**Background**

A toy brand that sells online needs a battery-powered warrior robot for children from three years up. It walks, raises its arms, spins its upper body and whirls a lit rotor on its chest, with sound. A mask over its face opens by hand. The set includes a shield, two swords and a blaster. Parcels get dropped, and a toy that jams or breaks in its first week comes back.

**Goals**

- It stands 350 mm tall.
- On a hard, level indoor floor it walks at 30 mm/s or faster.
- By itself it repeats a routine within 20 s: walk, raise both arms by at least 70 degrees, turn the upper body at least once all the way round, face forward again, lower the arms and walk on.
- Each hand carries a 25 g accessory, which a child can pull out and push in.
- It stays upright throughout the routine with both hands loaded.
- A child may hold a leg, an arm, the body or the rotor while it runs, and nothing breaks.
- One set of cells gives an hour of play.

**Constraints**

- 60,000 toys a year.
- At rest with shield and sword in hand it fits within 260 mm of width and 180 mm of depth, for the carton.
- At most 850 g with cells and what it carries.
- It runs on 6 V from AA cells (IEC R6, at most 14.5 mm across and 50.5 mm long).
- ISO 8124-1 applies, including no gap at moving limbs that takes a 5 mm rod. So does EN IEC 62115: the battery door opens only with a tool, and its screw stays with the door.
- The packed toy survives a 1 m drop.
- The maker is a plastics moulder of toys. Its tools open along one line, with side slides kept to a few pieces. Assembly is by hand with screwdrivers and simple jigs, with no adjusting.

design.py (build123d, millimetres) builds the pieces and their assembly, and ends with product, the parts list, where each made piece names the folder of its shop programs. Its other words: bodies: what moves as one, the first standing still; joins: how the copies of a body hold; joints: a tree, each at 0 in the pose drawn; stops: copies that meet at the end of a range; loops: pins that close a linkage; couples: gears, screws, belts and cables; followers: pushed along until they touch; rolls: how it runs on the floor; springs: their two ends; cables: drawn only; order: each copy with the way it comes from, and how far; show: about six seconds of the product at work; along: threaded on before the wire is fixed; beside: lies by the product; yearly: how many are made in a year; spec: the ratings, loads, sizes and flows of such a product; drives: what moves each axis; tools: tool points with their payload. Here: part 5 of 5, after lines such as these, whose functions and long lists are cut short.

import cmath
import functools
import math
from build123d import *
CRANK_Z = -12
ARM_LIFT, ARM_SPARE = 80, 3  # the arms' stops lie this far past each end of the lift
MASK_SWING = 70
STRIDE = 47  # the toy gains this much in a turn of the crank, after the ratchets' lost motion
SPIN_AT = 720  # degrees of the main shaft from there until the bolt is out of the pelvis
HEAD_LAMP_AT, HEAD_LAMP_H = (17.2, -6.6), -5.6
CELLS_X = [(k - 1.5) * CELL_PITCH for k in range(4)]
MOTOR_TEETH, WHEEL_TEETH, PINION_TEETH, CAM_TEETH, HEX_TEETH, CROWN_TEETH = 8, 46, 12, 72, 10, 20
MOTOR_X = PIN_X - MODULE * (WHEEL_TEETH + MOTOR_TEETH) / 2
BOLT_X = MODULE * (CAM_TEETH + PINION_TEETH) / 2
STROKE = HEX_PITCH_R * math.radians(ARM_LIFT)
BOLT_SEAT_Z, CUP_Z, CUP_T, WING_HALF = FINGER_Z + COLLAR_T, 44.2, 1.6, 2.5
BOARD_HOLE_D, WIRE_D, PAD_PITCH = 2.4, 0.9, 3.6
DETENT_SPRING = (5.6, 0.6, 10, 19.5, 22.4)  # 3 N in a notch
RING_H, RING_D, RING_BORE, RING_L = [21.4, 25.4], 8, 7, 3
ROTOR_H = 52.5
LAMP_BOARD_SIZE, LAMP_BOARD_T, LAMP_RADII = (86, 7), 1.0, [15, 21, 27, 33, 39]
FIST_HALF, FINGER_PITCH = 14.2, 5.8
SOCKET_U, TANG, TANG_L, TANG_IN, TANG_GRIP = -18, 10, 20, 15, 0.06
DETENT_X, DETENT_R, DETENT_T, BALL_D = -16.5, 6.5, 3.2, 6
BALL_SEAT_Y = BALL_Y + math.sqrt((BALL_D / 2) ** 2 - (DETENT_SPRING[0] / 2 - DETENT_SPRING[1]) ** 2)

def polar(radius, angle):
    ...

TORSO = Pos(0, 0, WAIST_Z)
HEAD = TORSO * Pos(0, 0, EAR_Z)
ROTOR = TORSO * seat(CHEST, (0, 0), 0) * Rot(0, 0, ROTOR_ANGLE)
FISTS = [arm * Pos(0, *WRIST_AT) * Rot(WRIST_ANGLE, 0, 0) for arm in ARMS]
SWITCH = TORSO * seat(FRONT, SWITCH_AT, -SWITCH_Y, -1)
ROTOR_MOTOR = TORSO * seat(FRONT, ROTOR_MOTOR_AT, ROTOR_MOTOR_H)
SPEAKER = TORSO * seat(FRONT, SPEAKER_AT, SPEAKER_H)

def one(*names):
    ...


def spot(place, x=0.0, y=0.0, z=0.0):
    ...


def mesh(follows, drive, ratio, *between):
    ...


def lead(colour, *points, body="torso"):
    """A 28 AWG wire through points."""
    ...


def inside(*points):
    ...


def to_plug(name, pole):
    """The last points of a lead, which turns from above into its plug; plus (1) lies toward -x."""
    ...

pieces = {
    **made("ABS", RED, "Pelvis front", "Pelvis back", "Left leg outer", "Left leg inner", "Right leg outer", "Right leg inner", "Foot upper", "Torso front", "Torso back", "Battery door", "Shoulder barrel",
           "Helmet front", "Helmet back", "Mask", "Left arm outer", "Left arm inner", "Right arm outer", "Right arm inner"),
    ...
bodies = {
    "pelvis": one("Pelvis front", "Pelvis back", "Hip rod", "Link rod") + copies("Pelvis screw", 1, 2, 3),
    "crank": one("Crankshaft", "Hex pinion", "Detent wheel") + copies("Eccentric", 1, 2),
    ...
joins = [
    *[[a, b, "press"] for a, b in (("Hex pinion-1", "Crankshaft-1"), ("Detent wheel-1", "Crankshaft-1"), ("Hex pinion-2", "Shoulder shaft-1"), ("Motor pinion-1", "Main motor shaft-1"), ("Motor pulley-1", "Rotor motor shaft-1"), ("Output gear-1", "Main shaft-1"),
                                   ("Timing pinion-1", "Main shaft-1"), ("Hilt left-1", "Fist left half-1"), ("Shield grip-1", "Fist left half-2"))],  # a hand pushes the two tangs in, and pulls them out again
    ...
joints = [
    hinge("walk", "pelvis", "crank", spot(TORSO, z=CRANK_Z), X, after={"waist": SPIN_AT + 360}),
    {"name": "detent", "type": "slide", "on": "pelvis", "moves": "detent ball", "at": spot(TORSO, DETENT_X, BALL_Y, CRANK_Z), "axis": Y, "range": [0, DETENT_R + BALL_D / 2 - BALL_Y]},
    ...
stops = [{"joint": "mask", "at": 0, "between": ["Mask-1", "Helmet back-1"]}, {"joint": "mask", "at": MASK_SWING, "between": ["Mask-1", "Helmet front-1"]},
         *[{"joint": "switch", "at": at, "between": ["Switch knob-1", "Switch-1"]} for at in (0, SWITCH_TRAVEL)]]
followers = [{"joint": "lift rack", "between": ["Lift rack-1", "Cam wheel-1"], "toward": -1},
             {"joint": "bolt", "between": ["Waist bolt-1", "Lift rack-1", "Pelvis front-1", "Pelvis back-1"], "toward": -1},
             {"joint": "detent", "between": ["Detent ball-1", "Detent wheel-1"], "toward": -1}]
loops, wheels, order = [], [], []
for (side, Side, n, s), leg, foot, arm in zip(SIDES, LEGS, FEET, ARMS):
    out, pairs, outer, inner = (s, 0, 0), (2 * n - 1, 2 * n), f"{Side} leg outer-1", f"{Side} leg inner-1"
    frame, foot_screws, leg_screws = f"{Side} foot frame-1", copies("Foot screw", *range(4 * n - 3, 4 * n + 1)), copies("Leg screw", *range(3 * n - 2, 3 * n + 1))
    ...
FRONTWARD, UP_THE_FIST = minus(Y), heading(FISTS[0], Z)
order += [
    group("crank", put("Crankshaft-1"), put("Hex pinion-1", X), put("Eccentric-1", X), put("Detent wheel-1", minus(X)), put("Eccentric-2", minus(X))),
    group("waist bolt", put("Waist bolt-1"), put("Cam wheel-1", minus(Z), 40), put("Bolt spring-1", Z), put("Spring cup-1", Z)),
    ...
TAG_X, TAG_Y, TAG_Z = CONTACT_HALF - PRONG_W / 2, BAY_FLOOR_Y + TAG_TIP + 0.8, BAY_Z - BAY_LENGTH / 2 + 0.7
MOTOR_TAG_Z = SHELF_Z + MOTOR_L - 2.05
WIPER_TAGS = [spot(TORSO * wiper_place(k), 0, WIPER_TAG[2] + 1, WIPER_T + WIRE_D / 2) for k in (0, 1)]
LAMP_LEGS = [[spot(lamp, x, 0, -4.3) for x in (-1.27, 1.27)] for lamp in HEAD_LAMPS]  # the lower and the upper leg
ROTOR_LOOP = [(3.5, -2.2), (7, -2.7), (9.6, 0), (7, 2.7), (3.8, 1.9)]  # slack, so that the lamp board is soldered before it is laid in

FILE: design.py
cables = [
    lead("red", *inside((CELLS_X[3] + TAG_X, TAG_Y, TAG_Z), (25, 17, 19.5), (19, 17, 15), (15, 19.5, 10)), spot(SWITCH, 3, 0, -8.4)),
    lead("red", spot(SWITCH, 0, 0, -8.4), *inside((8, 18.5, 7), (-11, 17, 5.5), (-24, 17.5, 11.5), (-32, 17, 14.5), (-36.2, 9, 14.8), (-35.8, -11, 14.8), (-27, -23, 15.5), (-16, -29.5, 18)), *to_plug("supply", 1)),
    lead("black", *inside((CELLS_X[0] + TAG_X, TAG_Y, TAG_Z), (-22, 17, 19), (-31, 17, 17.5), (-36, 9, 16.5), (-36, -11, 16.5), (-27, -23, 17.2), (-17, -29, 19.5), (-10.5, -31.4, 20.4)), *to_plug("supply", -1)),
    lead("red", *inside((MOTOR_X - 3.5, -16.6, MOTOR_TAG_Z), (-31, -22, 45), (-26, -28, 37)), *to_plug("main motor", 1)),
    lead("blue", *inside((MOTOR_X + 3.5, -16.6, MOTOR_TAG_Z), (-25.5, -22, 46), (-22, -28, 39)), *to_plug("main motor", -1)),
    lead("red", spot(ROTOR_MOTOR, 7.5, 0, -29.4), *inside((-18, 18.2, 68), (-30, 18.2, 69), (-35.2, 11, 67), (-35.2, -13, 66), (-31, -25, 56), (-18, -30, 42)), *to_plug("rotor motor", 1)),
    lead("blue", spot(ROTOR_MOTOR, -7.5, 0, -29.4), *inside((-32.5, 17.5, 65), (-35.2, 11, 64), (-35.2, -13, 63.5), (-28, -25, 56), (-15, -30, 42)), *to_plug("rotor motor", -1)),
    lead("black", WIPER_TAGS[0], *inside((-14, -23, 32), (-6, -25.5, 33), (1, -29.5, 33.5)), *to_plug("rotor lamps", -1)),
    lead("red", WIPER_TAGS[1], *inside((1, -26.5, 65), (-7, -27.5, 60), (-9.5, -28.5, 48), (-7, -30.5, 37)), *to_plug("rotor lamps", 1)),
    lead("yellow", LAMP_LEGS[0][1], *[spot(HEAD, x, 14, HEAD_LAMP_AT[1] + 1.3) for x in (12, -12)], LAMP_LEGS[1][1]),
    *[lead(colour, leg, *inside((-pole * 11, 14, 98), (-pole * 3, 7, 92), (-pole, 2, 86), (-pole, 0, 77), (1 - pole, -6, 72.5), (7 - pole, -16.5, 72), (15 - pole / 2, -18, 68 - pole / 2), (17.8 - pole / 2, -17.5, 62), (16 - pole, -18, 47), (11 - pole, -27, 37)), *to_plug("head lamps", pole))
      for colour, pole, leg in (("yellow", 1, LAMP_LEGS[1][0]), ("black", -1, LAMP_LEGS[0][0]))],
    *[lead("white", spot(SPEAKER, pole * 3, -11, -3.6 - WIRE_D / 2), *[spot(SPEAKER, *polar(10.5 + pole * 0.6, a), -6.6) for a in (-45, 0, 45, 90, 135, 180)], *inside((19.5 - pole * 0.6, -19, 37), (17 - pole * 0.6, -26, 29), (13 - pole, -30, 22)), *to_plug("speaker", pole))
      for pole in (1, -1)],  # 90 long, in a loop behind the speaker: they are plugged in while the chest is held off
    *[lead(colour, spot(ROTOR, -3.05, pole * 0.5, h + RING_L / 2), spot(ROTOR, -2.4, pole * 0.5, h + 6), spot(ROTOR, -2.4, pole * 0.5, ROTOR_H - 8), spot(ROTOR, -2.5, pole * 0.5, ROTOR_H - 5), spot(ROTOR, pole * 0.15 - 2.5, pole * 0.5, ROTOR_H - 2.9), spot(ROTOR, pole * 1.5 - 2.1, pole * 0.5 - 0.8, ROTOR_H - 1.9),
           *[spot(ROTOR, pole * u, v, ROTOR_H - 1.9) for u, v in ROTOR_LOOP[pole < 0:]], spot(ROTOR, pole * PAD_PITCH / 2, 0, ROTOR_H - LAMP_BOARD_T - 0.5), body="rotor")
      for colour, pole, h in zip(("black", "red"), (-1, 1), RING_H)],  # soldered to the rings before these are pressed on
]

product = {
    "name": "Walking warrior robot toy",
    "yearly": 60000,
    "pieces": pieces,
    "bodies": bodies,
    "joins": joins,
    "joints": joints,
    "stops": stops,
    "loops": loops,
    "couples": [
        mesh("main shaft", "walk", -HEX_TEETH / CROWN_TEETH, "Crown gear-1", "Hex pinion-1"),
        mesh("third gear", "waist", WHEEL_TEETH / PINION_TEETH, "Long compound gear-1", "Output gear-1"),
        mesh("second gear", "third gear", -WHEEL_TEETH / PINION_TEETH, "Compound gear-2", "Long compound gear-1"),
        mesh("first gear", "second gear", -WHEEL_TEETH / PINION_TEETH, "Compound gear-1", "Compound gear-2"),
        mesh("main motor", "first gear", -WHEEL_TEETH / MOTOR_TEETH, "Motor pinion-1", "Compound gear-1"),
        mesh("cam", "waist", PINION_TEETH / CAM_TEETH, "Cam wheel-1", "Timing pinion-1"),
        mesh("arm lift", "lift rack", ARM_LIFT / STROKE, "Hex pinion-2", "Lift rack-1"),
        mesh("return rack", "arm lift", STROKE / ARM_LIFT, "Return rack-1", "Hex pinion-2"),  # on the way down the cam drives this rack, and the rack the pinion
        {"follows": "rotor motor", "drive": "rotor", "between": ["Motor pulley-1", "Rotor spindle-1"], "belt": "Belt-1"},
    ],
    "followers": followers,
    "springs": [{"copy": "Bolt spring-1", "from": ["waist bolt", spot(TORSO, BOLT_X, 0, BOLT_SEAT_Z)], "to": ["torso", spot(TORSO, BOLT_X, 0, CUP_Z)]},
                {"copy": "Detent spring-1", "from": ["detent ball", spot(TORSO, DETENT_X, BALL_SEAT_Y, CRANK_Z)], "to": ["pelvis", spot(TORSO, DETENT_X, BALL_SEAT_Y + DETENT_SPRING[3], CRANK_Z)]}],
    "rolls": {"along": FRONTWARD, "wheels": wheels},
    "drives": [
        {"joint": "waist", "by": one("Main motor", "Main motor shaft"), "rated": 0.2, "peak": 0.25, "speed": 150},  # the clutch slips at the peak
        {"joint": "rotor", "by": one("Rotor motor", "Rotor motor shaft"), "rated": 0.002, "peak": 0.004, "speed": 4050},  # slow, for the sake of fingers
    ],
    "tools": [{"on": f"Fist left half-{n}", "at": spot(fist, 0, SOCKET_U, FIST_HALF), "payload_kg": 0.025} for n, fist in zip((1, 2), FISTS)],
    "beside": ["Hilt right-2", "Hilt left-2", "Blade-2", "Blaster lower-1"],
    "order": order,
    # Rails: 6 V from four AA cells, through the slide switch (the only stop), a 0.75 A resettable fuse and a 2 A diode against reversed cells, 0.52 A in all and 0.62 A at the sound's peaks;
    # 3.3 V, 0.01 A from the board's regulator for the sequencer and the voice chip. Each pair of leads ends in a keyed plug on the board; supply and speaker have sizes of their own.
    # The sequencer works three low-side transistors: Q1 main motor 0.3 A, Q2 rotor motor 0.09 A, Q3 the head lamps (two in series) and the rotor lamps (through wipers and slip rings) 0.05 A.
    # It reads the main motor's current on a shunt, and stops both motors after 1 s over 0.65 A. The voice chip holds 40 s of sound and pulses the bridge Q4 to Q7, which gives the speaker up to 0.45 W.
    # No lead crosses the waist; there are no other sensors, and no brakes or encoders.
    "cables": cables,
    "show": [
        {"light": True, "seconds": 0.3},
        {"move": {"walk": 2 * SPIN_AT, "waist": SPIN_AT, "roll": 4 * STRIDE, "rotor": 2160}, "seconds": 2.4, "steady": True},
        {"move": {"waist": 2 * SPIN_AT, "rotor": 4320}, "seconds": 2.4, "steady": True},
        {"move": {"walk": 3 * SPIN_AT, "waist": 2.5 * SPIN_AT, "roll": 6 * STRIDE, "rotor": 5400}, "seconds": 1.2, "steady": True},
        {"move": {"mask": MASK_SWING}, "seconds": 0.7},
    ],
    "spec": {"size": [None, None, 350], "grams": 750, "volts": 6},
}
